**Hand-over note after the visit to the sanitary-ware works**

The customer sprays glaze on washbasins and toilets by hand. The mist is bad for the sprayers, and coat thickness varies from shift to shift. They want a floor-mounted six-axis industrial robot arm, delivered on its own mounting plate with a glaze gun fitted. We expect to build 300 a year.

**The work**
- Payload is 15 kg, centred 100 mm beyond the tool face.
- The wrist centre must reach at least 1,450 mm from the robot's vertical turning axis.
- Ware stands on both sides, so the arm must swing at least 150° each way.
- Strokes run at up to 1.5 m/s anywhere beyond 0.7 m from that axis.
- The gun must return to a taught point within ±0.5 mm.
- It runs two shifts a day.

**The place**
- Wet, abrasive glaze mist; IP54.
- The floor frame is 700 × 700 mm, centred on the turning axis. It takes four M16 bolts from below on a 520 mm square and carries 400 kg.
- Plugs may stand up to 250 mm behind the frame.
- The control cabinet stands apart, on 380 V three-phase, 5 kVA.
- Glaze and air come through the cell's own hoses, which need fixing points along the arm.

**Tools**
- The tool face follows ISO 9409-1-50-4-M6.
- The gun weighs 0.9 kg. Its flat seat has two holes for M5 screws, 24 mm apart, and two for 4 mm dowels, 19 mm apart.

**Safety and restart**
- The arm must not sink when power fails.
- If control is lost at full speed and load, the three large axes must still be halted within the machine.
- It must know its position when switched on again.

**Our side**

We are a general machine works. No press tools or permanent metal moulds will be made for a run this short.

The designer's answer:

## What the spray strokes ask

The worst static case is the arm stretched level with 15 kg, 230 mm beyond the wrist centre. Two shifts a day mean that holding torques are judged against continuous ratings. A repeat error of 0.5 mm at 1,450 mm is 1.2 arcmin, which rules out ordinary gearheads on the large axes.

## Where the reach comes from

The shoulder stands 180 mm ahead of the waist axis. The lower arm is 650 mm long, and the wrist centre lies 775 mm out and 200 mm up from the elbow. Reach is 180 + 650 + √(775² + 200²) = 1,630 mm. The 180 mm over the request keeps normal strokes away from full stretch, where the elbow cannot correct the path.

| Choice | Taken | Alternative, and why it loses |
|---|---|---|
| Shoulder | 180 mm forward | On the waist axis: at 1,450 mm reach the payload's moment rises from 221 to 247 N m |
| Elbow motor | At the elbow | Low down, with push rods: saves 9.5 × 9.81 × 0.65 = 61 N m, but puts rod joints in the glaze |
| Large reducers | Cycloidal, with main bearings | Planetary with 3 arcmin play: 1.3 mm at 1,450 mm |
| Wrist motors | In the forearm, with belts | Behind the elbow: saves about 15 N m there, but needs nested shafts through the neck |
| Waist cables | Energy chain round the pedestal | Loose loop: 14 leads rub on each other and on the casting |
| Lower arm | Closed box behind a ribbed face | Open ribbed plate: far softer in twist |

The lower arm lies beside the forearm's centreline, so the load twists it whenever it leans. At its narrow end the box has a torsion constant of about 4 × 6,700² / 52 = 3.5 × 10⁶ mm⁴; without its back wall it would have about 0.04 × 10⁶.

The shoulder brake can pass 16 × 161 = 2,576 N m. Taken in full at the narrowest part of the arm, by the flanks alone, that is 2,576 / 0.127 = 20 kN on about 7 × 80 mm, or 36 MPa.

## Torque, axis by axis

| Axis | Holding load, N m | Continuous, N m | Motor and ratio | Speed; motor rpm (limit) |
|---|---|---|---|---|
| Waist | none on a level floor | 610 | 2 kW, 121 | 150°/s; 3,025 (4,500) |
| Shoulder | about 845 | 1,078 | 3 kW, 161 | 130°/s; 3,490 (4,500) |
| Elbow | about 315 | 412 | 1.5 kW, 121 | 150°/s; 3,025 (3,500) |
| Roll | about 39 | 71 | 400 W, 1.6 × 50 | 300°/s; 4,000 (6,000) |
| Bend | about 39 | 52 | 400 W, 100 | 300°/s; 5,000 (6,000) |
| Flange | depends on offset | 22 | 200 W, 50 | 450°/s; 3,750 (6,000) |

The payload gives 15 × 9.81 × 1.68 = 247 N m at the shoulder and 15 × 9.81 × 0.23 = 34 N m at the bend. The links' share is an estimate, to be confirmed by weighing. The flange holds 15 kg up to 22 / 147 = 0.15 m off its axis.

Every motor has a spring-applied brake. The shoulder's 2,576 N m and the elbow's 12 × 121 = 1,452 N m hold the arm when power fails; the wrist's 1.5 N m brakes hold 120 N m at the roll and 150 N m at the bend. At the foot, the shoulder brake's torque puts 2,576 / 0.4 / 2 = 3.2 kN on each of two M16 bolts.

## Fourteen leads past a turning waist

The waist motor and its pinion fill the centre of the joint, so the cables go round it. An energy chain lies on its side in the base. Its bend radius of 48 mm is six times the thickest lead, 8 mm. Its inner run rides on a welded carrier that turns with the turret, its outer run on an acetal sheet.

A 22 mm sleeve then follows the lower arm to a plug plate behind the elbow. The wrist leads pass through the hollow roll axis; about half a metre between clamps takes ±180°. Glaze and air hoses stay outside, on tapped points on turret, elbow and forearm.

## A wrist that lives in glaze

The forearm ends in a fork. One belt drives the bend reducer; the other turns a cross shaft on the bend axis, and mitre gears take that motion to the flange reducer. The two outermost wrist seals have dust lips and run on ground, hard-chromed tracks, because glaze is abrasive. Gaskets close the forearm's side covers and the elbow's rear cover, and a V-ring closes the waist.

## Halting a runaway

- **Waist:** a 24 mm steel pin meets a lug in the base at about 172°, 2° beyond the range.
- **Shoulder:** a large and a small polyurethane buffer act each way. They take an estimated 515 J against an overrun of 475 J.
- **Elbow:** two 20 mm steel pins have soft sleeves for slow touches.

In a crash the steel pins bend and are renewed.

## Making 300 a year without hard tooling

| Pieces | Material | Process | What it asks of the shape |
|---|---|---|---|
| Base | Cast iron | Sand casting, milling | Ribs tie the pedestal to the foot |
| Turret, lower arm, elbow housing, forearm, covers | Aluminium A356 | Sand casting, milling | Draft, cores that can leave, faced seats only |
| Mounting plate | S235, 40 mm | Flame cutting, drilling | Chamfered outline |
| Tilt housing, gear case, gun bracket | 6061-T6 | Milling | Plain blocks |
| Hub, nose, caps, pulleys | 6061-T6 | Turning | Short pilots |
| Trunnion, wrist shafts | 42CrMo4 | Turning; trunnion and cross shaft ground | Seats on one axis |
| Tool flange | Stainless 304 | Turning, grinding, chroming | Open seal track |
| Pinions, roll gear | 16MnCr5 | Turning, hobbing, hardening | Run-out for the hob |
| Stop pins | S355 | Turning | Puller thread |
| Panels, plates, chain carrier | S235, S355 | Laser cutting; carrier welded | Flat blanks, one rolled strip |
| Arm covers | 5052-H32 | Laser cutting | Flat discs |
| Gaskets | NBR | Cut from sheet | 1 mm, narrow lands |

In iron, the moving castings would weigh 7.2 / 2.7 = 2.7 times as much, which neither the shoulder nor the 400 kg limit allows. The base stands still, so iron suits it.

Motors, reducers, bearings, seals, mitre gears, belts, the chain, connectors, buffers and the gun are bought.

## Building it and getting back in

1. Fit liner, chain end and V-ring to the base. Lower the turret, with its reducer and chain carrier, and screw it down from below.
2. Bolt the base to the plate and lift in the waist motor.
3. Add shoulder reducer, lower arm and shoulder motor.
4. Build the elbow with its roll drive on the bench, then hang it on the arm and fit its motor.
5. Build the wrist in the fork, tension both belts, and screw the forearm on.
6. Thread the leads, plug them in, close the covers and fit the gun.

The chain is renewed through the connector box with the turret in place. A battery keeps the encoders' count while the cabinet is off. Its cell is changed from outside with the cabinet on, which feeds the encoders meanwhile.

## Check against the brief

| Target | Verdict |
|---|---|
| 15 kg at 100 mm | Met on estimated link masses; shoulder 845 of 1,078 N m, bend 39 of 52. To be confirmed by weighing |
| Reach 1,450 mm | Met: 1,630 mm |
| Swing ±150° | Met: ±170° |
| 1.5 m/s beyond 0.7 m | Met for sideways strokes, by the waist alone: 2.62 rad/s × 0.7 m = 1.8 m/s. Missed at shoulder height: upright at 0.7 m the shoulder gives 2.27 × 0.52 = 1.2 m/s, and outward at 1,450 mm, with the elbow 0.35 m off the line from shoulder to wrist, 2.62 × 0.35 = 0.9 m/s. Before release, the shoulder needs a drive for 1.5 / 0.52 = 2.88 rad/s, or 165°/s, and the elbow one for 1.5 / 0.35 = 4.29 rad/s, or 246°/s. Both must still carry their holding loads, and the elbow needs stronger stops. Other upright and outward strokes: to be tested |
| ±0.5 mm | To be tested |
| Two shifts | Holding loads within continuous ratings; reducer life over the stroke cycle to be worked out, cable life to be tested |
| IP54 | To be tested |
| Frame 700 mm, M16 on 520 mm | Met: plate 610 mm, threads match |
| Plugs 250 mm behind the frame | Met: they end 496 mm behind the axis, of 600 |
| 400 kg | Met: 298 kg budgeted, and still met at the 342 kg or so to which the estimated links and the plate add up, or 357 kg with the payload |
| 380 V, 5 kVA | Not shown: the motors total 7.5 kW and must not all peak together, and the faster shoulder and elbow will draw more. Before release, the draw over the stroke cycle has to be worked out with those drives, and the controller must cap it at 5 kVA |
| Hose fixing points | Met: four M8 threads on the turret, four M6 on the elbow and four M6 on the forearm |
| ISO tool face, gun seat | Met: four M6 and a 6 mm pin on a 50 mm circle, 31.5 mm bore; gun screws M5, 24 mm apart, and 4 mm dowels, 19 mm apart |
| No sinking at power failure | Met: the brakes hold 2,576 N m against 845 at the shoulder, 1,452 against 315 at the elbow, 120 against 39 at the roll, 150 against 39 at the bend and 1.5 × 50 = 75 against at most 22 at the flange |
| Runaway halted | Missed at the speeds that the strokes need: the shoulder would bring up to 475 × (2.88 / 2.27)² = 765 J against the buffers' 515 J, and the elbow up to (4.29 / 2.62)² = 2.7 times the energy that its pins meet now. Buffers, pins and the castings that back them have to be sized for this. The waist's pin takes 450 J within 6°; its overrun energy at full stretch and load is still to be worked out against that, and the pin and its lug made stronger if it comes to more. All three axes: to be tested, with the stronger stops |
| Position kept | Met while the cell is good |
| No press tools or metal moulds | Met: sand castings, cut sheet and plate, machined bar |

Weak spot not accepted:
- The shoulder buffers have only about 8% in hand, on estimated masses. Before release the large ones must be replaced by stronger ones, sized for the faster shoulder, with seats and an arm flank that bear the harder push. The model has none of these changes yet: it still shows the slower shoulder and elbow drives, the weaker elbow stops, and the present large buffers with their seats and arm flank.

Weak spots accepted:
- Bending the wrist turns the flange by one fiftieth of that angle, which the controller must take off.
- The bend and flange reducers' M4 output screws hold in only 5 mm of thread. In steel that is 1.25 diameters, against the 3.2 mm of a standard M4 nut.
- The gun covers two of its bracket's screws, so it comes off first.

design.py (build123d, millimetres) builds the pieces and their assembly, and ends with product, the parts list, where each made piece names the folder of its shop programs. Its other words: bodies: what moves as one, the first standing still; joins: how the copies of a body hold; joints: a tree, each at 0 in the pose drawn; couples: gears, screws, belts and cables; cables: drawn only; order: each copy with the way it comes from, and how far; show: about six seconds of the product at work; stands: false if it is held, hung or bolted down; mounted: what a wall, door or bench holds; yearly: how many are made in a year; spec: the ratings, loads, sizes and flows of such a product; drives: what moves each axis; tools: tool points with their payload. Part 1 of 5:

FILE: design.py
"""Six-axis glaze spraying robot, 15 kg, on its mounting plate, with its spray gun."""

import functools
import itertools
import math
from dataclasses import dataclass, replace

from build123d import *


# ---- Axes
MOUNT = 40  # mounting face: the plate's thickness
DECK = 240  # underside of the turret's rim, over the mounting face
SHOULDER_X, SHOULDER_H = -180, 600
ARM_L, ELBOW_RISE, FOREARM_L, WRIST_L = 650, 200, 775, 130
LEAN, BEND = 35, 39
SHOULDER_Z = SHOULDER_H - DECK  # in the turret

# ---- Plate and base
PLATE_W, PLATE_CORNER, NOTCH_X, NOTCH_R = 610, 5, -40, 29
PLATE_EDGE = 1.5  # a chamfer that is wider than the flame cut strays
PLATE_TAPS = [(-275, -135), (-90, -270)]
FRAME_SQUARE, DRAIN_WAY_D = 520, 50
FOOT_W, FOOT_T, FOOT_R, BOLT_SQUARE = 456, 22, 30, 400
DOWEL_SPOTS, DOWEL_SLOT = [(-160, 200), (160, 200)], 2  # the rear dowel stands in a slot, so that their pitch is free
DRUM_R, DRUM_H, DRUM_WALL = 226, DECK - 1.5, 7
V_SEAT_D, V_FITTED, DRUM_MOUTH_R = 434, 8, 211  # seat and fitted width of a V-425L V-ring
PEDESTAL_R, BASE_FLOOR, FLOOR_T = 86, 40, 9
FLOOR_RIBS, FLOOR_RIB_T, RIB_RELIEF, RECESS_R = 12, 10, 3, 214  # ribs under the floor tie the pedestal to the foot
BOX_X, BOX_W, BOX_H, BOX_BLEND = 335, 260, 190, 12
BOX_EDGE = 2  # what facing leaves of the chamfer that is cast round the box's end
PANEL_W, PANEL_H, PANEL_T, PANEL_Z = 244, 174, 4, 95
PANEL_RING = (226, 156)  # the line of its screws and its gasket
PANEL_SPOTS = [(i * PANEL_RING[0] / 6, j * PANEL_RING[1] / 2) for i in (-3, -1, 1, 3) for j in (-1, 1)] + [(i * PANEL_RING[0] / 2, 0) for i in (-1, 1)]
WINDOW_W, WINDOW_H, DRUM_WINDOW_W, GASKET_T, GASKET_W = 204, 136, 160, 1, 6
SOCKET_SPOTS = [(-42, 7), (8, 7)]
SOCKET_HOLES = [(y, z) for y in (-16, 16) for z in (-51.5, 51.5)]  # heavy connector, size 16B
SOCKET_CUTOUT = (35, 86)  # heavy connector, size 16B
BOARD_AT, BOARD_W, BOARD_H, BOARD_T, BOARD_Z = (68, 0), 50, 90, 1.6, 10
BOARD_SPOTS, BOARD_PLUGS = [(x, y) for x in (-20, 20) for y in (-40, 40)], [(-14, 26), (-14, -26)]
CELL_AT, CELL_PEGS = (10, 26), [(16, 23.25), (4, -23.23)]  # AA holder
TRAY_W, TRAY_L, TRAY_H, TRAY_WALL, TRAY_GLAND_Z = 65, 115, 50, 2.5, 26  # the board's sealed box
TRAY_SPOTS = [(i * (TRAY_W / 2 - 6), j * (TRAY_L / 2 - 6)) for i in (-1, 1) for j in (-1, 1)]
HATCH, HATCH_COVER, HATCH_SPOTS = (38, 78), (62, 94, 3), [(x, y) for x in (-25, 25) for y in (-30, 30)]  # the cell is changed through here
PANEL_EARTH, BASE_EARTH = (-42, 58), (156, -40)  # the panel's hole lies under a socket's gasket
EARTH_D, TURRET_EARTHS, ARM_EARTH, FOREARM_EARTH = 4, [(236, -20), (202, 12)], (245, -24), (291, 0)
WAIST_STOP_R, WAIST_LUG_W, WAIST_LUG_TOP, SHELF_Z, SHELF_T, SHELF_HALF = 186, 28, 174, 134, 16, 165  # the fixed stop stands on a shelf over the box's window
STOP_PIN_D, STOP_PIN_HELD, STOP_PIN_FREE, STOP_BOSS_H = 24, 44, 60, 26  # in a crash the pin bends and takes 450 J within 6 degrees, and is then renewed
WAIST_MARK, WAIST_MARK_TOP = (232, 92), 226  # a pin through the turret's lug and into the base sets the waist's zero
CHAIN_T, CHAIN_H, CHAIN_ROOM, CHAIN_BEND, CHAIN_IN = 26, 77, (20, 65), 48, 105.5  # an energy chain, on its side, carries the cables round the pedestal
CHAIN_FIXED, CHAIN_MOVING, CHAIN_APEX = 55, 33.75, 165  # its ends and its bend, in degrees from the box
CHAIN_END_L, CHAIN_FOOT, FIXED_FOOT_SPOTS, MOVING_FOOT_SPOTS = 24, (16, 40, 5), [(-21, -14), (-21, 0)], [(21, -10), (21, 10)]  # its end brackets
LAYER_OFFSET = 5  # a shelf parts it into two layers of seven leads, the drives' on the outside of the bend
POWER_LAYER = {"turret earth": EARTH_D, "shoulder power": 8, "waist power": 8, "flange power": 6, "bend power": 6, "elbow power": 8, "roll power": 6}  # diameters, from the floor up
SIGNAL_LAYER = {"shoulder encoder": 6, "waist encoder": 6, "flange encoder": 5, "bend encoder": 5, "elbow encoder": 6, "roll encoder": 5, "elbow earth": EARTH_D}
CARRIER_T, CARRIER_WALL, CARRIER_R, CARRIER_WAY_D = 3, 1.5, 135, 14  # its inner run lies on a floor and against a drum, which turn with the turret 3 clear of all that stands still
LINER_T, LINER_RADII, LINER_X, LINER_GAP = 5, (CARRIER_R + 3, 209), 140, 110  # its outer run lies on this sheet, level with that floor
LINER_PAD_D, LINER_PAD_H, LINER_PAD_R, LINER_PAD_TURNS = 36, 2, 180, (53, *range(75, 300, 30))  # the sheet's pads are faced in one clamping with the pedestal

# ---- Main drives. Each is laid out along z from its motor's flange face.
SERVO_W, SERVO_FLANGE, SERVO_PILOT, SERVO_PCD, SERVO_SHAFT, SERVO_SHAFT_L = 142, 14, 130, 165, 24, 50  # 142 mm servo frame
PINION_FROM, PINION_TO, PINION_SLEEVE, PINION_NECK = 8, 102, 40, 21
PINION_M, PINION_Z, PINION_FACE, PINION_SLEEVE_TO, PINION_KEYWAY_TO, PINION_RELIEF_R = 1.5, 17, 20, 58, 45, 15.8


@dataclass(frozen=True)
class Cycloidal:
    """A two-stage cycloidal reducer with its own main bearings. seat: from the motor's flange to the case flange; seal: the case's O-ring."""
    od: float
    flange: float
    pcd: float
    case_n: int
    case_m: float
    case_turn: float
    pilot: float
    depth: float
    out_d: float
    out_z: float
    out_pcd: float
    out_n: int
    out_m: float
    seat: float
    seal: tuple

    @property
    def case_spots(self):
        return ring(self.pcd, self.case_n, self.case_turn)

    def output_spots(self, about=(0, 0)):
        return ring(self.out_pcd, self.out_n, 0, about)


SIZE_80 = Cycloidal(222, 26, 206, 16, 8, 0, 190, 30, 150, 46, 104, 8, 12, 112, (181, 2))  # waist
SIZE_110 = Cycloidal(244, 27, 226, 12, 12, 15, 208, 30, 170, 50, 124, 12, 12, 108, (198, 2))  # shoulder
SIZE_40 = Cycloidal(190, 24, 175, 16, 8, 0, 160, 26, 124, 40, 88, 8, 10, 96, (146, 3))  # elbow
OUTPUT_DOWEL, RING_T, RING_W = (8, 24), 5, 23  # a dowel clocks each output; steel rings spread the screws' load on the arm
WAIST_RATIO, SHOULDER_RATIO, ELBOW_RATIO = 121, 161, 121
WAIST_MOTOR_L, SHOULDER_MOTOR_L, ELBOW_MOTOR_L = 140, 190, 195  # without the encoder

# ---- Turret
RIM_R, DECK_T, WAIST_SEAT = 236, 32, 40
NEAR_Y, TUB_WALL, CHEEK_Y, RING_FACE = -140, 13, 78, 96
DOME_R, DOME_Y, CRADLE_R, SHOULDER_SEAT, DOME_SEAT_R = 146, 8, 165, -52, 93
SCOOP_TOP, SCOOP_BLEND = 224, 30  # the scoop's front edge sweeps up into the dome
TUB_SECTIONS = [(20, -186), (95, -199), (175, -246), (255, -304)]  # height, front
NEAR_WALL = [(-330, 20), (162, 20), (162, 122, 10), (122, 143, 30), (4, 258), (4, 299, 6), (-330, 299)]
FAR_WALL = [(-100, 20), (158, 20), (158, 108, 20), (20, 259, 6), (-56, 249, 10), (-100, 200, 10)]
FAR_Y, FAR_T = 110, 28
CHEEK_FIELD = [(-22, 50, 8), (96, 50, 8), (96, 137, 8), (-22, 255, 4)]
PAD_AT, PAD_W, PAD_H, PAD_Y = (-20, 105), 146, 130, -157
HORN_X, HORN_TAP = 26, (-11, -124)  # the rear end of the cheek's top, and the thread on the near wall's
# The shoulder's stops. An overrun at full speed and load brings 475 J, with the rotor and the arm's fall; a large and a small buffer take 515 J at half their height, before metal meets.
BUMPER_D, BUMPER_H, BUMPER_M, BUMPER_STUD, BUMPER_Y = 60, 35, 10, 16, 136  # the large ones stand behind the cheek
BUMPER_STRIKES = [(140, 82.5), (180, -142.5)]  # where along the arm, and at what lean, its flank meets each
BUMPER_SEAT_T, BUMPER_WEB_T, BUMPER_WEBS = 14, 24, (62, 135)  # a web props each seat on the far wall
BUFFER_LEANS = (87, -145.5)  # the arm's lug meets the small ones late in that stroke
MARK_X, MARK_R, MARK_Y = -20, 161, 74  # a pin through this block and the arm's lug sets the shoulder's zero
TUBE_X, TUBE_D, TUBE_BORE, TUBE_L, TUBE_COLLAR = 162, 50, 44, 45, 60
HARNESS_D, HARNESS_AT, HARNESS_LAY = 22, (0, 9.5), 14.4  # the sleeve, its place in the guard tube, and the circle of the leads round its core
TUBE_PLACES = {"waist power": (-10, -6), "waist encoder": (-1, -6), "shoulder power": (0, -15), "shoulder encoder": (10, -8), "turret earth": (15, 1)}
WAIST_FILL, SEAL_LAND = (0, -80), (219, 231)  # the waist's grease inlet, and the ring that its seal's lip runs on
HOOD_X, HOOD_L, HOOD_W, HOOD_H, HOOD_WALL, HOOD_SEAT = 176, 150, 140, 82, 4, 35
HOOD_SPOTS = [(61, -56), (61, 56)]
HOOD_EDGE_FROM = 160  # behind this the seat stands clear of the walls, and its edge is broken

# ---- Lower arm: x along it, z across the robot from its middle plane
ARM_NEAR, ARM_WEB, ARM_PARTING, ARM_RIM = 100, 126, 130, 9
ARM_BACK, ARM_WALL, ARM_PADS = 186, 6, 190  # behind the ribbed face it is a closed box
ARM_STRIKE_WALL = 14  # where it meets a large buffer
HUB_R, HEAD_R, ROOT_HALF, TOP_HALF = 120, 100, 87, 67
HUMP_Z, HUMP_HALF, HUMP_FROM, HUMP_TO, HUMP_EDGE, HUMP_PAD_W = 109, 36, 120, 545, 14, 48
MARK_BOSS_X, MARK_BOSS_R = 528, 17  # carries the elbow's zero mark
RIB_AT, RIB_SPREAD, RIB_T = (288, 410), 36, 7
LUG_AT, LUG_L, LUG_HALF, LUG_Z, LUG_BUFFER_X, LUG_BUFFER_Z, LUG_TAP_X = 180, 54, 46, 76, 170, 87, 190
LUG_WALL, LUG_FLOOR = 13, 19  # the lug is cored out from the inside of the box
ARM_OUTPUT_Z, ARM_GRIP, ARM_SUMP = 106, 20, 6
ARM_HATCH_D, ARM_COVER_D, ARM_COVER_PCD, ARM_COVER_T = 156, 186, 171, 2  # the way to each hub's screws
ARM_CLIP_SPOTS, ARM_PAD_D = [(x, 22) for x in (170, 325, 500)], 22

# ---- Elbow housing, about the elbow axis
BARREL_R, BARREL_WALL, BARREL_FRONT, BARREL_REAR, TAIL_L, TAIL_R = 91, 6, -246, 87, 102, 57
SWELL, SWELL_FROM, SWELL_HALF, SWELL_END, SWELL_END_HALF = 5, -62, 56, 76, 25
SWELL_WALL, SWELL_LAND = 7, 4  # the swells are cored out from the inside, up to the gasket's land
ELBOW_SEAT, GUSSET_Y, ELBOW_RING_R = -30, -20, 113
TOP_PADS, TOP_PAD_Z = (-195, -60), 97
HARNESS_HOLE, HARNESS_HOLE_D, BRACKET_FAR = (-131, 91), 30, 14
BUSH_LIP, ELBOW_CLIP_Y, CLIP_WEB_T = 2.5, 72, 14  # a lipped bush lines that hole; behind it a clip on a web takes the pull of the elbow's loop
ELBOW_MARK = (-8, ELBOW_RING_R + 4)  # a pin through this hole and into the arm sets the elbow's zero
ELBOW_STOPS = [(132, -113), (126, 196)]  # radius, and degrees from straight down toward the rear
STOP_LUG_L, STOP_LUG_R, STOP_LUG_Y, STOP_BOSS_D, STOP_BOSS_L = ELBOW_STOPS[0][0], 22.5, 86, 36, 62  # their lugs, and the boss round the upper one's bore inside the barrel
ELBOW_PIN_D, ELBOW_PIN_HELD, ELBOW_PIN_NECK, ELBOW_PIN_COLLAR = 20, 48, 24, (32, 8)  # in a crash the arm meets the collar and bends the pin, which is then renewed
ROLL_SEAT, BULKHEAD, BACK_FACE_R, MOUTH_D, TAIL_PCD = -211, 18, 75, 164, 160
HUB_SEAL, HUB_SEAL_Z, ROLL_ROOM_D = (130, 160, 12), 29, 150
ENTRY_D, ENTRY_Z, ENTRY_TURN, ENTRY_R, ENTRY_BOSS = 40, 28, 18, 75, 52  # the cables enter the rear cover through a sealing insert
ENTRY_LEADS = [(HARNESS_D, -6, 0), (8, 11, 5.5), (6, 11, -5.5)]  # diameter and place in it
ENTRY_SQUEEZE, ENTRY_GRIP = 2, 0.5  # a plate squeezes the insert by this much against a shoulder, and its holes are this much under their cables
ENTRY_PLATE_D, ENTRY_PLATE_T, ENTRY_EAR, ENTRY_SPOTS = 46, 4, 13, [(0, -26), (0, 26)]
POWER_SOCKET, ENCODER_SOCKET, SOCKET_BACK, SOCKET_OUT, PLUG_PLATE_T = (10, 14), (8, 17), 14, 17, 3  # neither plug enters the other's socket
PLUGGED = [f"{axis} {kind}" for axis in ("flange", "bend", "elbow", "roll") for kind in ("power", "encoder")]  # coded A to D by axis
SOCKET_SIZES = [POWER_SOCKET if "power" in lead else ENCODER_SOCKET for lead in PLUGGED]
PLUG_PLATE_R, PLUG_PLATE_Y, PLUG_PLATE_SPOTS, PLATE_EARTHS = 82.5, (-24, 42), [(-78, 0), (78, 0)], [(-48, -15), (48, -15)]  # across the barrel's rear end
ELBOW_SOCKET_SPOTS = [(56, 2), (36, 28), (-56, 2), (-36, 2), (-36, 28), (-56, 28), (36, 2), (56, 28)]  # in that order
LEAD_GLAND_D, LEAD_GLAND_L = 32, 36


@dataclass(frozen=True)
class StrainWave:
    """A hollow strain wave unit; z runs from the seat of its flange toward the output."""
    od: float
    flange: float
    pcd: float
    hole: float
    body: float
    depth: float
    out_z: float
    in_z: float
    bore: float
    shaft: float
    out_d: float
    out_pcd: float
    out_n: int
    out_m: float
    in_d: float
    in_pcd: float
    in_m: float


SIZE_32 = StrainWave(147, 11, 132, 5.5, 115, 32.5, 25, -39.5, 36, 44, 97, 72, 12, 5, 54, 45, 4)
SIZE_20 = StrainWave(95, 8, 84, 3.5, 74, 25.5, 19, -31.5, 21, 26, 62, 46, 8, 4, 34, 27.5, 3)
ROLL_RATIO, BEND_RATIO, FLANGE_RATIO = 50, 100, 50
PILOT_LIP, OUTPUT_PROUD, WAVE_DOWEL = 3, 4, (4, 12)  # how far a piece reaches over a strain wave output, and the dowel that clocks it

# ---- Roll drive, along z from the reducer's seat; the motor lies toward +x
ROLL_M, ROLL_GEAR_Z, ROLL_PINION_Z, ROLL_FACE = 1.5, 40, 25, 12
ROLL_CENTRES = ROLL_M * (ROLL_GEAR_Z + ROLL_PINION_Z) / 2
CASE_R, CASE_LUG, CASE_FLOOR, CASE_BACK = 72.5, (80, 62, 10), -57, -70
CASE_PLUGS = [(-32, -38), (-32, 38)]  # grease in and out
HUB_D, HUB_STEP_D, HUB_STEP, HUB_FACE, HUB_SPIGOT, HUB_SPIGOT_L, HUB_PCD = 176, 162, 36, 41, 60, 10, 152
COLLAR_TURNS, COLLAR_DOWEL = (67.5, 82.5, 97.5, 112.5), (6, 14)  # the screws lie above and below the forearm, where a straight driver passes it
ROLL_TUBE_D, ROLL_TUBE_BORE, ROLL_TUBE_END, ROLL_TUBE_FRONT = 30, 27, -76, 180
WRIST_LEADS = [(6, 6, 2), (5, 1, -6), (6, -6, 0), (5, -2, 8), (EARTH_D, 7.5, -5.5)]  # diameter and place in the roll tube
MINI_W, MINI_FLANGE, MINI_PILOT, MINI_PCD, MINI_SHAFT, MINI_SHOULDER, MINI_SHAFT_L = 60, 7, 50, 70, 14, 6, 30  # 60 mm servo frame
MOTOR_400_L, MOTOR_200_L = 126, 106

# ---- Forearm, about the wrist centre
FORK_R, FORK_CROWN, FORK_L, FORK_IN, FORK_OUT, FORK_GAP, FORK_SEAT = 61, 3, 350, 50, 76, 100, 59
FORK_FEED_R = 24  # the room's corners behind the fork are filled: they feed the lower cheek in the mould
NECK_R, NECK_RIB, COLLAR_R, COLLAR_T = 46, 58, 88, 18
COLLAR_X = FOREARM_L + ROLL_SEAT - HUB_FACE
COVER_R, COVER_TOP_R, COVER_H, COVER_WALL, COVER_LIP, COVER_SEAT = 60, 44, 46, 4, 7, 10
COVER_SPOTS = [(x, z) for x in (20, 125, 230, 335) for z in (-54, 54)]
BELT_PITCH, BELT_W, PULLEY_Z, BEND_CENTRES, FLANGE_CENTRES = 5, 9, 30, 225, 325  # HTD 5M
PULLEY_OD, GROOVE_W, GROOVE_DEPTH, PULLEY_RIM, PULLEY_HUB, PULLEY_L, PULLEY_FACE = 46.6, 3.2, 2.2, 52, 28, 28, 11
BEND_PULLEY_T, WASHER_T = 12, 2
MOTOR_PLATE, MOTOR_PLATE_SPOTS, SLOT_TRAVEL = (112, 72, 6), [(x, y) for x in (-46, 46) for y in (-12, 12)], 5  # the screws lie between the belt's runs
HAND_WINDOW, WRIST_PLATE_R, WRIST_PLATE_SPOTS = (300, 378, 80), 52, [(37, -18), (37, 18)]  # under the near cover, where the wrist's motors are plugged in
WRIST_SOCKET_SPOTS = [(14, z) for z in (10, 30, -10, -30)]
HOSE_SPOTS = [(70, -62), (70, 62), (445, 0), (475, 0)]  # for the hose brackets of the spraying cell

# ---- Wrist, about its centre: y on the bend axis, z toward the flange
TILT_R, TILT_NEAR, TILT_FAR, TILT_TOP, TILT_BORE, TILT_FLOOR, TILT_MOUTH = 48, -48, 42, 52, 56, -37, 50
TILT_SIDE, TILT_BOSS_D, TILT_PLUG_Z = -46, 70, 14  # the side stands 4 clear of the fork's cast cheek
NOSE_SEAT, NOSE_PCD, CAP_TOP, FLANGE_MARK_TURN = 95, 84.5, 122, 15
TRUNNION_D, TRUNNION_FLANGE, TRUNNION_PCD, TRUNNION_Y = 40, 73, 65, (39, 42, 46, 80)
MITRE_M, MITRE_Z, MITRE_FACE, MITRE_BACK, MITRE_BORE, MITRE_TOE = 2, 20, 9, 37, 12, 14
CROSS_BEARING, CROSS_FLOAT = (15, 28, 7), 0.1  # 6902 2RS C3; the outer rings slide in their seats, with this end float
FORK_BEARING = (40, 52, 7)  # 6808
TOOL_D, TOOL_PCD, TOOL_BORE, TOOL_BORE_L, TOOL_PIN = 63, 50, 31.5, 6, 6  # ISO 9409-1-50-4-M6
BRACKET_W, BRACKET_FOOT, BRACKET_SPIGOT = 52, 10, 4
BRACKET_HEEL, BRACKET_TOE, GUN_TILT = (-32, 13), 12, 50
GUN_H, GUN_SEAT = 40, 8.5
GUN_SCREWS, GUN_PINS, GUN_PIN = [(-6, -12), (-6, 12)], [(4, 0), (-15, 0)], (4, 10)  # the screws pass on each side of the needle; two dowels set the gun
BUFFER_D, BUFFER_H = 20, 14
SLEEVE_D, SLEEVE_L, SLEEVE_SEAT = 36, 16, ELBOW_PIN_NECK + ELBOW_PIN_COLLAR[1]  # on the elbow's stop pins; they take a slow touch
GROOVE_MARK = (3, 2)  # width and depth; a gauge blade in two such grooves sets the zero of roll, bend or flange

FIT, LARGE_FIT = 0.03, 0.05  # play of a spigot, h7 in H7 at the middle of their tolerances: to 100 across, and above
CAP_FIT = 0.06  # f7 in H7: the bearing cap centres itself on the trunnion before it is screwed down
RING_PLAY, SHAFT_PRESS = 0.01, 0.008  # play of a bearing's outer ring, H6, and interference of its inner ring, k5, on ground seats
CHROME = 0.04  # hard chrome, 65 HRC, on the ground tracks of the wrist's two outer seals and on all of their pieces that the glaze wets; seats and threads are masked
BOND_PLAY, GRINDING = 0.04, 0.1  # in a seat that is bonded with retaining compound; stock on a face that is ground
PITCH = {3: 0.5, 4: 0.7, 5: 0.8, 6: 1, 8: 1.25, 10: 1.5, 12: 1.75, 16: 2}
CLEAR = {3: 3.4, 4: 4.5, 5: 5.5, 6: 6.6, 8: 9, 10: 11, 12: 13.5, 16: 18}
KEYWAY_DEPTH = {4: 1.8, 5: 2.3, 8: 3.3}  # DIN 6885, in the hub
LEAD_IN, BACKLASH, CLAMP_L = 0.5, 0.08, 16
SLOT_PLAY, EDGE_BREAK = 0.04, 0.5  # of a dowel between the flanks of its slot; the chamfer on faced edges that a hand meets


# ======== Features

def sin(degrees):
    return math.sin(math.radians(degrees))


def cos(degrees):
    return math.cos(math.radians(degrees))


def ring(pcd, count, start=0, about=(0, 0)):
    return [(about[0] + pcd / 2 * cos(start + 360 * k / count), about[1] + pcd / 2 * sin(start + 360 * k / count)) for k in range(count)]


def mirrored(spots):
    """The same places, seen from the other side."""
    return [(x, -y) for x, y in spots]


def dowel_spot(unit, turn=0):
    """The dowel of a reducer's output stands between two of its screws."""
    return ring(unit.out_pcd, 1, turn + 1.5 * 360 / unit.out_n)


def dowel_slot(face, spots, dowel):
    """It takes the half of the dowel that stands out of a reducer's output"""
    d, length = dowel
    return Slot(face, spots, d, length / 2 + 1)


def facing(way, at):
    """The plane through a point that looks along an axis of the piece."""
    x_dir, z_dir = {"+Z": ((1, 0, 0), (0, 0, 1)), "-Z": ((1, 0, 0), (0, 0, -1)), "+Y": ((1, 0, 0), (0, 1, 0)),
                    "-Y": ((1, 0, 0), (0, -1, 0)), "+X": ((0, 1, 0), (1, 0, 0)), "-X": ((0, 1, 0), (-1, 0, 0))}[way]
    return Plane(origin=at, x_dir=x_dir, z_dir=z_dir)


def level(z):
    return facing("+Z", (0, 0, z))


def side(y):
    """The plane of a side view, x to the right and z up."""
    return facing("-Y", (0, y, 0))


def outline(corners):
    """A polygon; a third number rounds that corner."""
    clockwise = sum(a[0] * b[1] - a[1] * b[0] for a, b in zip(corners, [*corners[1:], corners[0]])) < 0
    with BuildSketch() as sketch:
        Polygon(*[c[:2] for c in corners[::-1 if clockwise else 1]], align=None)
        for c in corners:
            if len(c) > 2:
                fillet(sketch.vertices().sort_by_distance((c[0], c[1], 0))[0], c[2])
    return sketch.sketch


def rounded(w, h, r, at=(0, 0)):
    return outline([(at[0] + i * w / 2, at[1] + j * h / 2, r)[:3 if r else 2] for i, j in ((-1, -1), (1, -1), (1, 1), (-1, 1))])


def disc(d, at=(0, 0)):
    with BuildSketch() as sketch:
        with Locations(at):
            Circle(d / 2)
    return sketch.sketch


def stadium(length, r):
    with BuildSketch() as sketch:
        with Locations((length / 2, 0)):
            SlotCenterToCenter(length, 2 * r)
    return sketch.sketch


def pad(sketch, plane, height, draft=0, edge=0, mode=Mode.ADD):
    """Extrudes a sketch from a plane, with draft and a rounded far edge; a negative height goes the other way."""
    solid = Solid.extrude_taper(sketch.face(), (0, 0, abs(height)), draft) if draft else Solid.extrude(sketch.face(), (0, 0, abs(height)))
    if edge:
        solid = solid.fillet(edge, solid.faces().sort_by(Axis.Z)[-1].edges())
    solid = (solid.mirror(Plane.XY) if height < 0 else solid).moved(plane.location)
    return solid if mode == Mode.PRIVATE else add(solid, mode=mode)


def blend(builder, radius, where=lambda edge: True):
    """Fillets the corners that the last feature has made."""
    fillet(builder.edges(Select.NEW).filter_by(where), radius)


def turned(profile, plane=Plane.XY, mode=Mode.ADD):
    """Revolves a profile of (radius, height) corners about the plane's normal."""
    solid = Solid.revolve(outline(profile).face().moved(Plane.XZ.location), 360, Axis.Z).moved(plane.location)
    return solid if mode == Mode.PRIVATE else add(solid, mode=mode)


def broken(profile, size=LEAD_IN):
    """The same profile with a chamfer on each corner that is marked "c"."""
    out = []
    for before, here, after in zip(profile[-1:] + profile[:-1], profile, profile[1:] + profile[:1]):
        if here[2:] == ("c",):
            for other in (before, after):
                run = math.dist(here[:2], other[:2])
                out.append((here[0] + (other[0] - here[0]) * size / run, here[1] + (other[1] - here[1]) * size / run))
        else:
            out.append(here)
    return out


@dataclass
class Holes:
    """Holes that go into a face. kind: clear (through), drill, ream, tap, tap through, seat (flat floor), bore (a seat that fits, with a lead-in)."""
    on: Plane
    spots: list
    d: float
    depth: float
    kind: str = "clear"
    above: float = 0  # metal over the face that is cleared as well
    pitch: float = 0
    inner: float = 0  # a seat that is a ring keeps this diameter standing

    def __post_init__(self):
        if self.kind.startswith("tap") and not self.pitch:
            self.pitch = PITCH[self.d]

    @property
    def drill(self):
        return {"tap": round((self.d - self.pitch) * 20) / 20, "ream": self.d - 0.25}.get(self.kind.split()[0], self.d)

    @property
    def drilled(self):
        return self.depth + {"tap": 3 * self.pitch, "ream": 2}.get(self.kind, 0)

    def cut(self, stock=0):
        r, core, low = self.d / 2 - stock, self.drill / 2, stock - self.depth
        profile = [(r, self.above + stock), (r, low)]
        if self.kind == "bore" and not stock:
            profile = [(r + LEAD_IN, 0), (r, -LEAD_IN), (r, low)]
        if self.kind in ("tap", "ream"):
            profile += [(core, low), (core, -self.drilled)]
        tip = -self.drilled - 0.6 * core if self.kind in ("tap", "ream", "drill") else low
        tool = turned([(self.inner / 2, profile[0][1]), *profile, (self.inner / 2, tip)], mode=Mode.PRIVATE)
        add([tool.moved(place) for place in self.places()], mode=Mode.SUBTRACT)

    def places(self, lift=0):
        return [self.on.location * Pos(x, y, lift) for x, y in self.spots]

    def threads(self):
        return [{"male": False, "d": self.d, "pitch": self.pitch, "from": tuple(a.position), "to": tuple(b.position)} for a, b in zip(self.places(), self.places(-self.depth))]


@dataclass
class Slot(Holes):
    """A dowel's slot. It points at the pilot on its plane's origin: the pilot centres the piece, and the slot's flanks only clock it. kind: slot, slot through."""
    kind: str = "slot"

    @property
    def drill(self):
        return self.d - 0.5

    @property
    def start(self):
        (x, y), = self.spots
        return Plane(self.places()[0] * Rot(0, 0, math.degrees(math.atan2(y, x))) * Pos(-DOWEL_SLOT / 2, 0))

    def cut(self, stock=0):
        pad(stadium(DOWEL_SLOT, (self.d + SLOT_PLAY) / 2), self.start, -self.depth, mode=Mode.SUBTRACT)
        if self.kind == "slot":
            Holes(self.on, self.spots, self.drill, self.depth, "drill").cut()


@dataclass
class EdgeBreak:
    """A chamfer round the outline of a faced seat; behind: only beyond this x of its plane."""
    on: Plane
    outline: Sketch
    behind: float = None

    def cut(self):
        low, spare = level(-2 * EDGE_BREAK), Face(self.outline.wire().offset_2d(EDGE_BREAK))
        rim = pad(spare, low, 3 * EDGE_BREAK, mode=Mode.PRIVATE) - pad(spare, low, 3 * EDGE_BREAK, 45, mode=Mode.PRIVATE)
        add((rim if self.behind is None else rim.split(Plane.YZ.offset(self.behind))).moved(self.on.location), mode=Mode.SUBTRACT)


@dataclass
class Groove:
    """A zero mark, from the plane's origin along its x."""
    on: Plane
    length: float

    def cut(self):
        width, depth = GROOVE_MARK
        pad(stadium(self.length, width / 2), self.on.offset(-depth), depth + 1, mode=Mode.SUBTRACT)


def cut(patterns, stock=0):
    for pattern in patterns.values():
        pattern.cut(stock)


def flank(module, teeth, backlash):
    """One flank of a 20 degree involute tooth, root to tip, as (radius, degrees from the tooth's middle)."""
    pitch = module * teeth / 2
    base, root, tip = pitch * cos(20), pitch - 1.25 * module, pitch + module
    involute = lambda r: math.sqrt(max(r * r / base ** 2 - 1, 0)) - math.acos(min(base / r, 1))
    half = (math.pi * module - 2 * backlash) / 4 / pitch + involute(pitch)
    return [(r, math.degrees(half - involute(r))) for r in (root + (tip - root) * k / 6 for k in range(7))]


def toothed(module, teeth, backlash=BACKLASH, grown=0):
    """The outline of a spur gear with a tooth on +x."""
    face = [(r + grown, a) for r, a in flank(module, teeth, backlash)]
    tooth = [(r, -a) for r, a in face] + face[::-1]
    return outline([(r * cos(a + 360 * k / teeth), r * sin(a + 360 * k / teeth)) for k in range(teeth) for r, a in tooth])


def keyway(bore, width, low, high):
    reach = bore / 2 + KEYWAY_DEPTH[width]
    pad(rounded(reach, width, 0, (reach / 2, 0)), level(low), high - low, mode=Mode.SUBTRACT)


def key_seat(shaft, width, depth, z, length):
    """A round-ended seat for a DIN 6885 key, on the +x side of a shaft."""
    pad(stadium(length - width, width / 2), Plane(origin=(shaft / 2 - depth, 0, z - (length - width) / 2), x_dir=(0, 0, 1), z_dir=(1, 0, 0)), depth + 1, mode=Mode.SUBTRACT)


def reducer_seats(unit, motor, pilot_depth):
    """H7 seats, cut in line in one clamping and gauged, for a servo on one side of a wall and its reducer on the other; motor looks toward the motor."""
    case = Plane(motor.location * Pos(0, 0, -unit.seat) * Rot(180, 0, 0))
    return {"motor pilot": Holes(motor, [(0, 0)], SERVO_PILOT, pilot_depth, "bore"),
            "reducer pilot": Holes(case, [(0, 0)], unit.pilot, unit.depth + 0.1, "bore")}


def reducer_threads(unit, seats, depth=21):
    return {"motor screws": Holes(seats["motor pilot"].on, ring(SERVO_PCD, 4, 45), 10, 18, "tap"),
            "case screws": Holes(seats["reducer pilot"].on, unit.case_spots, unit.case_m, depth, "tap")}


# ======== Plate and base

BOLT_SPOTS = [(i * BOLT_SQUARE / 2, j * BOLT_SQUARE / 2) for i in (-1, 1) for j in (-1, 1)]
PLATE_HOLES = {"foot bolts": Holes(level(0), BOLT_SPOTS, 16, MOUNT, "tap through"), "dowels": Holes(level(0), DOWEL_SPOTS, 12, MOUNT, "ream through"),
               "spare threads": Holes(level(0), PLATE_TAPS, 10, 20, "tap")}
FRAME_HOLES = Holes(facing("-Z", (0, 0, -MOUNT)), [(i * FRAME_SQUARE / 2, j * FRAME_SQUARE / 2) for i in (-1, 1) for j in (-1, 1)], 16, 24, "tap")  # the frame's bolts come from below


def plate_outline():
    with BuildSketch() as sketch:
        RectangleRounded(PLATE_W, PLATE_W, PLATE_CORNER)
        with Locations((NOTCH_X, -PLATE_W / 2), (NOTCH_X, PLATE_W / 2)):
            Circle(NOTCH_R, mode=Mode.SUBTRACT)
        fillet(sketch.vertices().filter_by(lambda v: abs(v.X - NOTCH_X) < NOTCH_R + 1 and abs(v.Y) > PLATE_W / 2 - 1), PLATE_CORNER)  # the notches' corners are eased
        Circle(DRAIN_WAY_D / 2, mode=Mode.SUBTRACT)  # lets weep water out, and a key in to the waist's drain plug
    return sketch.sketch


def make_mounting_plate():
    with BuildPart() as plate:
        extrude(plate_outline(), amount=-MOUNT)
        chamfer([edge for face in plate.faces().filter_by(Plane.XY) for edge in face.outer_wire().edges()], PLATE_EDGE)
        cut(PLATE_HOLES)
        FRAME_HOLES.cut()
    return plate.part


def laid(layer, offset):
    """Each lead has its own bay between two separators, with an even share of the spare width: diameter, offset toward the outside of the bend, and height."""
    spare, plate = (CHAIN_ROOM[1] - sum(layer.values())) / len(layer), (CHAIN_H - CHAIN_ROOM[1]) / 2
    tops = itertools.accumulate(d + spare for d in layer.values())
    return {lead: (d, offset, plate + top - (d + spare) / 2) for (lead, d), top in zip(layer.items(), tops)}


PEDESTAL_H = DECK + WAIST_SEAT - SIZE_80.seat - SIZE_80.out_z
CHAIN_LEADS = {**laid(POWER_LAYER, LAYER_OFFSET), **laid(SIGNAL_LAYER, -LAYER_OFFSET)}
TUBE_LEADS = [*((CHAIN_LEADS[lead][0], *at) for lead, at in TUBE_PLACES.items()), (HARNESS_D, *HARNESS_AT)]
CLIP_REACH, CLIP_T = HARNESS_D / 2 + 11, 2.5
CLIP_EYE = (-CLIP_REACH, 0, HARNESS_D / 2 + CLIP_T + 0.2)
LINER_Z = BASE_FLOOR + LINER_PAD_H
CHAIN_OUT, CHAIN_Z = CHAIN_IN + 2 * CHAIN_BEND, LINER_Z + LINER_T
FIXED_END, MOVING_END = Rot(0, 0, CHAIN_FIXED) * Pos(CHAIN_OUT, 0, CHAIN_Z), Rot(0, 0, CHAIN_MOVING) * Pos(CHAIN_IN, 0, CHAIN_Z)
CHAIN_SPOTS, CARRIER_SPOTS = ([tuple((end * Pos(*spot)).position)[:2] for spot in spots] for end, spots in ((FIXED_END, FIXED_FOOT_SPOTS), (MOVING_END, MOVING_FOOT_SPOTS)))
LINER_PADS = [(LINER_PAD_R * cos(turn), LINER_PAD_R * sin(turn)) for turn in LINER_PAD_TURNS]
LINER_SPOTS = LINER_PADS[-2:]  # beyond the bend's travel
SLOT_START, SLOT_W = facing("+Z", (DOWEL_SPOTS[1][0] - DOWEL_SLOT / 2, DOWEL_SPOTS[1][1], 0)), 12 + SLOT_PLAY
BOX_FACE = facing("+X", (BOX_X, 0, PANEL_Z))
BASE_BORES = {"output pilot": Holes(level(PEDESTAL_H + 3), [(0, 0)], SIZE_80.out_d, 3, "bore")}
BASE_HOLES = {
    "foot bolts": Holes(facing("-Z", (0, 0, 0)), BOLT_SPOTS, CLEAR[16], FOOT_T),
    "bolt seats": Holes(level(FOOT_T), BOLT_SPOTS, 32, 2, "seat"),
    "dowels": Holes(facing("-Z", (0, 0, 0)), mirrored(DOWEL_SPOTS), 12, FOOT_T, "ream through"),
    "output screws": Holes(level(PEDESTAL_H), SIZE_80.output_spots(), CLEAR[12], ARM_GRIP),
    "screw seats": Holes(facing("-Z", (0, 0, PEDESTAL_H - ARM_GRIP - 2)), [*SIZE_80.output_spots(), (0, 0)], 22, 2, "seat"),
    "drain": Holes(level(PEDESTAL_H), [(0, 0)], 10, ARM_GRIP, "tap through", pitch=1),
    "output dowel": dowel_slot(level(PEDESTAL_H), mirrored(dowel_spot(SIZE_80)), OUTPUT_DOWEL),
    "zero mark": Holes(level(WAIST_MARK_TOP), [WAIST_MARK], 8, 16, "ream"),
    "weep holes": Holes(level(BASE_FLOOR), ring(300, 4, 45), 8, FLOOR_T),  # water creeps to them under the liner, which keeps dust and splash out
    "liner pads": Holes(level(LINER_Z), LINER_PADS, LINER_PAD_D + 4, 0, "seat", above=4),
    "liner screws": Holes(level(LINER_Z), LINER_SPOTS + CHAIN_SPOTS, 5, FLOOR_T + LINER_PAD_H, "tap through"),
    "earth screw": Holes(level(BASE_FLOOR), [BASE_EARTH], 4, FLOOR_T, "tap through"),
    "panel screws": Holes(BOX_FACE, PANEL_SPOTS, 5, 10, "tap")}


def base_room():
    """The trough in which the chain rolls, the waist's fixed stop, and the way into the connector box."""
    inner, top, lug = DRUM_R - DRUM_WALL, DRUM_H + 4, WAIST_STOP_R - STOP_PIN_D / 2 - 2
    half = [(lug, 44, 60), (LINER_X + 4, SHELF_HALF), (DRUM_R, SHELF_HALF)]
    shelf = half + [(x, -y, *r) for x, y, *r in half[::-1]]
    with BuildPart() as room:
        turned([(PEDESTAL_R + 2, BASE_FLOOR, 4), (inner - 0.7, BASE_FLOOR, 4), (inner - 3.7, DECK - 32, 10), (DRUM_MOUTH_R, DECK - 16, 10), (DRUM_MOUTH_R, top), (0, top), (0, PEDESTAL_H + 6), (PEDESTAL_R, PEDESTAL_H + 6)])
        for spot in LINER_PADS:
            pad(disc(LINER_PAD_D, spot), level(BASE_FLOOR), LINER_PAD_H + 3, 5, mode=Mode.SUBTRACT)
        pad(outline(shelf), level(SHELF_Z), SHELF_T, mode=Mode.SUBTRACT)
        pad(rounded(DRUM_R - lug, WAIST_LUG_W, 3, ((DRUM_R + lug) / 2, 0)), level(SHELF_Z + 1), WAIST_LUG_TOP - SHELF_Z - 1, mode=Mode.SUBTRACT)
        add(pad(rounded(BOX_W - 22, BOX_H - 2 * DRUM_WALL, 14), BOX_FACE.offset(-18), -150, mode=Mode.PRIVATE) - pad(disc(2 * DRUM_R), level(0), BOX_H, mode=Mode.PRIVATE))
        pad(rounded(WINDOW_W, WINDOW_H, 12), BOX_FACE.offset(3), -30)
        pad(rounded(DRUM_WINDOW_W, SHELF_Z - BASE_FLOOR - 4, 30, (0, (SHELF_Z + BASE_FLOOR) / 2 - PANEL_Z + 2)), BOX_FACE.offset(-90), -75)
    return room.part


def base_body(stock=0):
    """Foot, drum and box, drafted from the underside."""
    with BuildPart() as body:
        turned([(0, 0), (DRUM_R, 0), (DRUM_R - (DRUM_H + stock) / 57, DRUM_H + stock), (0, DRUM_H + stock)])
        box = pad(outline([(100, -BOX_W / 2), (BOX_X + 20, -BOX_W / 2), (BOX_X + 20, BOX_W / 2), (100, BOX_W / 2)]), level(0), BOX_H, 1.2, 10, Mode.PRIVATE)
        box = box.split(BOX_FACE.offset(stock), Keep.BOTTOM)
        add(box.chamfer(BOX_EDGE + stock, None, box.faces().sort_by(Axis.X)[-1].edges()))
        blend(body, BOX_BLEND, lambda edge: edge.center().Z > 1)
        pad(rounded(FOOT_W, FOOT_W, FOOT_R), level(0), FOOT_T, 2, 3)
        pad(stadium(44, 12), Plane(Pos(*WAIST_MARK, BOX_H - 1) * Rot(0, 0, 180)), WAIST_MARK_TOP - BOX_H + 1, 2, 2)
        if stock:
            pad(body.faces().sort_by(Axis.Z)[0], level(0), -stock)
    return body.part


def base_underside(stock=0):
    """The hollow of the pedestal, and the pockets between the ribs under the floor."""
    seat, under = PEDESTAL_H - ARM_GRIP - 2, BASE_FLOOR - FLOOR_T
    with BuildSketch() as pockets:
        Circle(RECESS_R - 1)
        Circle(PEDESTAL_R + 1, mode=Mode.SUBTRACT)
        with PolarLocations(RECESS_R / 2, FLOOR_RIBS):
            Rectangle(RECESS_R, FLOOR_RIB_T, mode=Mode.SUBTRACT)
        fillet(pockets.vertices(), 8)
    pocket = pad(pockets.faces()[0], level(RIB_RELIEF), under - RIB_RELIEF, 2, 4, Mode.PRIVATE)
    with BuildPart() as hollow:
        turned([(0, -stock), (RECESS_R + 0.5, -stock), (RECESS_R, RIB_RELIEF), (PEDESTAL_R - 13, RIB_RELIEF, 3), (PEDESTAL_R - 16, seat, 6), (0, seat)])
        add([pocket.rotate(Axis.Z, 360 * k / FLOOR_RIBS) for k in range(FLOOR_RIBS)])
    return hollow.part


def make_base():
    with BuildPart() as base:
        add(base_body())
        add([base_room(), base_underside()], mode=Mode.SUBTRACT)
        pad(disc(2 * PEDESTAL_R + 10), BASE_BORES["output pilot"].on, 5, mode=Mode.SUBTRACT)
        Holes(level(DRUM_H), [(0, 0)], 2 * DRUM_R, DRUM_H - DECK + V_FITTED, "seat", inner=V_SEAT_D).cut()
        cut(BASE_BORES)
        cut(BASE_HOLES)
        pad(stadium(DOWEL_SLOT, SLOT_W / 2), SLOT_START, FOOT_T, mode=Mode.SUBTRACT)
    return base.part


# ======== Turret

def on_arm(along, across, angle):
    """A point of the lower arm, in the turret's side view, when the arm leans back by the angle."""
    return SHOULDER_X + along * sin(angle) + across * cos(angle), SHOULDER_Z + along * cos(angle) - across * sin(angle)


def half_width(x):
    """Of the lower arm."""
    return ROOT_HALF + (TOP_HALF - ROOT_HALF) * (x - 80) / (ARM_L - 160)


def bumper_seat(along, lean):
    """It looks squarely at the arm's flank; its x runs across the robot."""
    way = math.copysign(1, lean)
    x, z = on_arm(along, way * (half_width(along) + BUMPER_H), lean)
    return Plane(origin=(x, BUMPER_Y, z), x_dir=(0, 1, 0), z_dir=(-way * cos(lean), 0, way * sin(lean)))


BUMPER_SEATS = [bumper_seat(*strike) for strike in BUMPER_STRIKES]
BUFFER_X, CHEEK_TOP = on_arm(LUG_BUFFER_X, LUG_HALF + 1 + BUFFER_H, BUFFER_LEANS[0])
WAIST_BOSS, WAIST_BOSS_H = WAIST_SEAT - SIZE_80.seat, 34
WAIST_PAD_R, LEDGE_R, DOME_LEDGE_R, RELIEF_R = 92, 88, 95, 84
DOME_NEAR = facing("-Y", (SHOULDER_X, SHOULDER_SEAT, SHOULDER_Z))
DOME_FAR = facing("+Y", (SHOULDER_X, RING_FACE, SHOULDER_Z))
DOME_PLUGS, DOME_PLUG_FACE = [(114 * cos(a), 114 * sin(a)) for a in (45, 135)], DOME_NEAR.offset(-20)
WAIST_SEATS = reducer_seats(SIZE_80, level(WAIST_SEAT), 26)
WAIST_SEATS["motor pilot"].kind = "clear"
SHOULDER_SEATS = {"skirt": Holes(DOME_FAR, [(0, 0)], SIZE_110.od + 4, RING_FACE - SHOULDER_SEAT - SIZE_110.seat, "seat"), **reducer_seats(SIZE_110, DOME_NEAR, 28)}
SHOULDER_THREADS = reducer_threads(SIZE_110, SHOULDER_SEATS)
TURRET_CLIP = (20, 130)
DOME_TAP = [(0, 120)]
FAR_POCKETS = [[(-84, 84, 10), (-36, 46, 10), (10, 46, 10), (10, 196, 10), (-84, 186, 10)], [(30, 46, 10), (104, 46, 10), (104, 126, 10), (30, 200, 10)]]
TURRET_HOLES = {
    "waist case screws": reducer_threads(SIZE_80, WAIST_SEATS, 24)["case screws"],
    "waist motor screws": Holes(facing("-Z", (0, 0, 14)), ring(SERVO_PCD, 4, 45), 10, WAIST_SEAT - 14, "tap through"),
    "waist grease": Holes(facing("-Z", (0, 0, 14)), [(WAIST_FILL[0], -WAIST_FILL[1])], 10, WAIST_SEAT - 14, "tap through", pitch=1),
    "stop pin": Holes(facing("-Z", (0, 0, -STOP_BOSS_H)), [(-WAIST_STOP_R, 0)], STOP_PIN_D, STOP_PIN_HELD, "ream"),
    "waist mark": Holes(facing("-Z", (0, 0, 0)), mirrored([WAIST_MARK]), 8, 22, "ream through"),
    "shoulder case screws": SHOULDER_THREADS["case screws"],
    "shoulder motor screws": SHOULDER_THREADS["motor screws"],
    "plug seats": Holes(DOME_PLUG_FACE, DOME_PLUGS, 20, 0, "seat", above=18),
    "grease ways": Holes(DOME_PLUG_FACE, DOME_PLUGS, 8, 40),
    "plugs": Holes(DOME_PLUG_FACE, DOME_PLUGS, 10, 10, "tap", pitch=1),
    "eye seat": Holes(DOME_PLUG_FACE, DOME_TAP, 12, 0, "seat", above=14),
    "eye thread": Holes(DOME_PLUG_FACE, DOME_TAP, 8, 12, "tap"),
    "pad screws": Holes(side(PAD_Y), [(PAD_AT[0] + i * 58, PAD_AT[1] + j * 48) for i in (-1, 1) for j in (-1, 1)], 8, 14, "tap"),
    "zero mark": Holes(DOME_FAR.offset(MARK_Y - RING_FACE), [(MARK_X, -MARK_R)], 6, 21),
    "buffer": Holes(level(CHEEK_TOP), [(BUFFER_X, LUG_BUFFER_Z)], 6, 12, "tap"),
    **{f"bumper {n}": Holes(seat, [(0, 0)], BUMPER_M, BUMPER_STUD + 3, "tap") for n, seat in enumerate(BUMPER_SEATS, 1)},
    "horn thread": Holes(level(NEAR_WALL[-1][1]), [HORN_TAP], 8, 14, "tap"),
    "guard tube": Holes(level(HOOD_SEAT), [(TUBE_X, 0)], TUBE_D, HOOD_SEAT, "bore"),
    "hood screws": Holes(level(HOOD_SEAT), [(HOOD_X + x, y) for x, y in HOOD_SPOTS], 6, 14, "tap"),
    "earth screws": Holes(level(HOOD_SEAT), TURRET_EARTHS, 4, 7, "tap"),
    "clip screw": Holes(facing("+Y", (TURRET_CLIP[0], FAR_Y + FAR_T, TURRET_CLIP[1])), [(0, 0)], 6, 14, "tap")}
HOOD_PAD = rounded(HOOD_L + 2, HOOD_W + 2, 16, (HOOD_X, 0))
DOME_EDGE, HOOD_EDGE = EdgeBreak(DOME_NEAR, disc(2 * DOME_SEAT_R)), EdgeBreak(level(HOOD_SEAT), HOOD_PAD, HOOD_EDGE_FROM)


def tub(wall=0):
    """The scoop that leans forward under the shoulder."""
    near, far, rear = NEAR_Y + wall, FAR_Y + wall, 170 + wall
    rows = [(z, x + 1.15 * wall) for z, x in (*TUB_SECTIONS, (305, -340))]
    return Solid.make_loft([outline([(x, near, 112 - wall), (rear, near), (rear, far), (x, far)]).wire().moved(Pos(0, 0, z)) for z, x in rows])

def turret_deck(stock=0):
    with BuildPart() as deck:
        turned([(0, 14), (LEDGE_R + 1, 14), (LEDGE_R + 1, WAIST_BOSS - stock),
                (SIZE_80.od / 2 + 4, WAIST_BOSS - stock), (SIZE_80.od / 2 + 4, WAIST_BOSS + WAIST_BOSS_H, 8), (105, WAIST_BOSS + 52, 10), (105, 18, 12), (RIM_R - 20, 18, 8), (RIM_R - 18, 0),
                (RIM_R, 0, 4), (RIM_R - 1, 21, 7), (RIM_R - 10, 22), (RIM_R - 12, DECK_T, 3), (0, DECK_T)])
        pad(rounded(44, 80, 18, (2 - WAIST_STOP_R, 0)), level(-STOP_BOSS_H), STOP_BOSS_H + 19)
        if stock:
            turned([(r, z) for r, z in zip((*SEAL_LAND, *SEAL_LAND[::-1]), (-stock, -stock, 1, 1))])
    return deck.part


def turret_pads(stock=0):
    """Seats of the cable hood and the waist motor, and the lug of the waist's zero mark."""
    with BuildPart() as pads:
        pad(HOOD_PAD, level(0), HOOD_SEAT + stock)
        pad(disc(2 * RIM_R - 24) - disc(TUBE_COLLAR + 8, (TUBE_X, 0)), level(0), 19, mode=Mode.SUBTRACT)  # hollow under the deck, but for the guard tube's boss
        pad(rounded(26, 56, 12, (WAIST_MARK[0], WAIST_MARK[1] - 15)), level(0), TURRET_HOLES["waist mark"].depth)
        with BuildSketch(level(DECK_T - 2)):
            Rectangle(SERVO_W, SERVO_W)
            Circle(WAIST_PAD_R, mode=Mode.INTERSECT)
            add(disc(24, WAIST_FILL))
        extrude(amount=WAIST_SEAT - DECK_T + 2 + stock)
    return pads.part


def turret_walls():
    """The scoop, cut down to clear the shoulder motor, and the near wall's thick rear edge."""
    lip = [*NEAR_WALL[1:6], (-27, 299, 4), (-27, 250, 10), (108, 130, 30), (146, 110, 6), (146, 20)]
    with BuildPart() as walls:
        add(tub())
        add(tub(TUB_WALL) - pad(rounded(120, 40, 6, (-290, 264)), side(RING_FACE), 200, mode=Mode.PRIVATE), mode=Mode.SUBTRACT)
        pad(outline([(x - 6 * (x > 0), z - 3 * (z > 100), *r) for x, z, *r in NEAR_WALL]), side(NEAR_Y - 5), NEAR_Y - CHEEK_Y - 10, mode=Mode.INTERSECT)
        pad(outline(lip), side(NEAR_Y + 31), 31, 0, 3)
        turned([(0, 0), (CRADLE_R, 0, SCOOP_BLEND), (CRADLE_R, 200), (0, 200)], facing("-Y", (SHOULDER_X, DOME_Y + 6, SHOULDER_Z)), Mode.SUBTRACT)
        pad(outline([(0, 0, SCOOP_BLEND), (0, 60), (-200, 60), (-200, 0)]), facing("+X", (-350, DOME_Y + 6, SCOOP_TOP)), 100, mode=Mode.SUBTRACT)
        pad(disc(2 * DOME_R - 16, (SHOULDER_X, SHOULDER_Z)), side(RING_FACE), 200, mode=Mode.SUBTRACT)
        pad(disc(2 * LUG_AT + LUG_L + 16, (SHOULDER_X, SHOULDER_Z)), side(LUG_Z - 4), -20, mode=Mode.SUBTRACT)  # the arm's lug swings through here
        pad(rounded(200, 60, 0, (-300, 292)), side(RING_FACE), 200, mode=Mode.SUBTRACT)
        left, right, top = PAD_AT[0] - PAD_W / 2 - 2, PAD_AT[0] + PAD_W / 2 + 2, PAD_AT[1] + PAD_H / 2 + 2
        pad(outline([(left, 0, 8), (right, 0, 8), (right, top, 16), (left, top, 16)]), side(NEAR_Y + 6), NEAR_Y + 6 - PAD_Y, 8, 6)
        pad(rounded(PAD_W - 50, PAD_H - 20, 12, PAD_AT), side(NEAR_Y + TUB_WALL + 1), NEAR_Y + 1 - PAD_Y, 5, 4, Mode.SUBTRACT)  # hollow behind, between its threads
        split(bisect_by=level(22))
    return walls.part


def dome_room():
    """The grease room between the shoulder's motor and its reducer."""
    with BuildPart() as room:
        turned([(0, -28), (98, -28, 12), (128, -56, 8), (128, -68, 6), (DOME_LEDGE_R, -68), (DOME_LEDGE_R, -100), (0, -100)], DOME_NEAR)
        turned([(0, 190), (RELIEF_R + 9, 190), (RELIEF_R + 9, 315, 17), (0, 315)], mode=Mode.SUBTRACT)
    return room.part


def turret_dome(stock=0):
    """The shoulder's housing, with its grease bosses and its zero mark."""
    rim = SHOULDER_SEAT - DOME_Y
    with BuildPart() as dome:
        turned([(0, stock), (DOME_SEAT_R, stock), (DOME_SEAT_R, -2), (120, -15, 70), (DOME_R - 5, rim + 6, 12), (DOME_R, rim, 5), (DOME_R - 2, SHOULDER_SEAT - RING_FACE, 5), (0, SHOULDER_SEAT - RING_FACE)], DOME_NEAR)
        for spot in DOME_PLUGS:
            pad(disc(46, spot), DOME_NEAR.offset(rim), 43, 5, 4)
            blend(dome, 3)
        pad(rounded(50, 38, 6, (MARK_X, MARK_R - 9)), DOME_NEAR.offset(SHOULDER_SEAT - MARK_Y), 21, 0, 3)
        blend(dome, 2.5)
        pad(outline([(-100, 440), (-58, 440), (-36, 385, 90), (-17, 300, 5), (-100, 300)]), side(LUG_Z - 4), LUG_Z - DOME_Y - 12, 3, 6)
    return dome.part


def bumper_bracket(seat, length):
    """The seat of a large buffer, and the web that props it"""
    root, wall, r = RING_FACE - 2 - BUMPER_Y, FAR_Y + FAR_T - 2 - BUMPER_Y, BUMPER_D / 2 + 3
    web = [(root, -1), (r - 3, -1), (r - 3, -BUMPER_SEAT_T - 2), (wall, -60), (wall, -length), (root, -length)]
    pad(outline([(root, -r), (r, -r, r - 6), (r, r, r - 6), (root, r)]), seat, -BUMPER_SEAT_T)
    pad(outline(web), Plane(seat.location * Rot(90, 0, 0)).offset(-BUMPER_WEB_T / 2), BUMPER_WEB_T)


def turret_cheek():
    """The far wall. The arm's small buffer meets its front edge, its top carries the other, and the large ones stand on its back."""
    stop, lean = LUG_HALF + BUFFER_H, BUFFER_LEANS[1]
    edge = [(-198, 20), (108, 20), (108, 142, 10), (-8, 258, 6), (HORN_X, 280, 6), (HORN_X, CHEEK_TOP, 4), (-120, CHEEK_TOP), on_arm(120, -stop, lean), (*on_arm(205, -stop, lean), 6), (-208, 92, 60)]
    with BuildPart() as cheek:
        pad(outline(edge), side(CHEEK_Y), CHEEK_Y - RING_FACE + 1)
        pad(outline([(-96, 20), (128, 20), (128, 128, 4), (0, 258, 4), (-40, 250), (-96, 196)]), side(RING_FACE - 2), RING_FACE - FAR_Y - 4)
        pad(outline(FAR_WALL), side(FAR_Y + FAR_T), FAR_T, 0, 5)
        for seat, length in zip(BUMPER_SEATS, BUMPER_WEBS):
            bumper_bracket(seat, length)
        for pocket in FAR_POCKETS:
            pad(outline(pocket), side(FAR_Y + FAR_T), FAR_Y + FAR_T - CHEEK_Y - 14, 2, 5, Mode.SUBTRACT)
        pad(outline(CHEEK_FIELD), side(CHEEK_Y), -5, 5, 2, Mode.SUBTRACT)
    return cheek.part
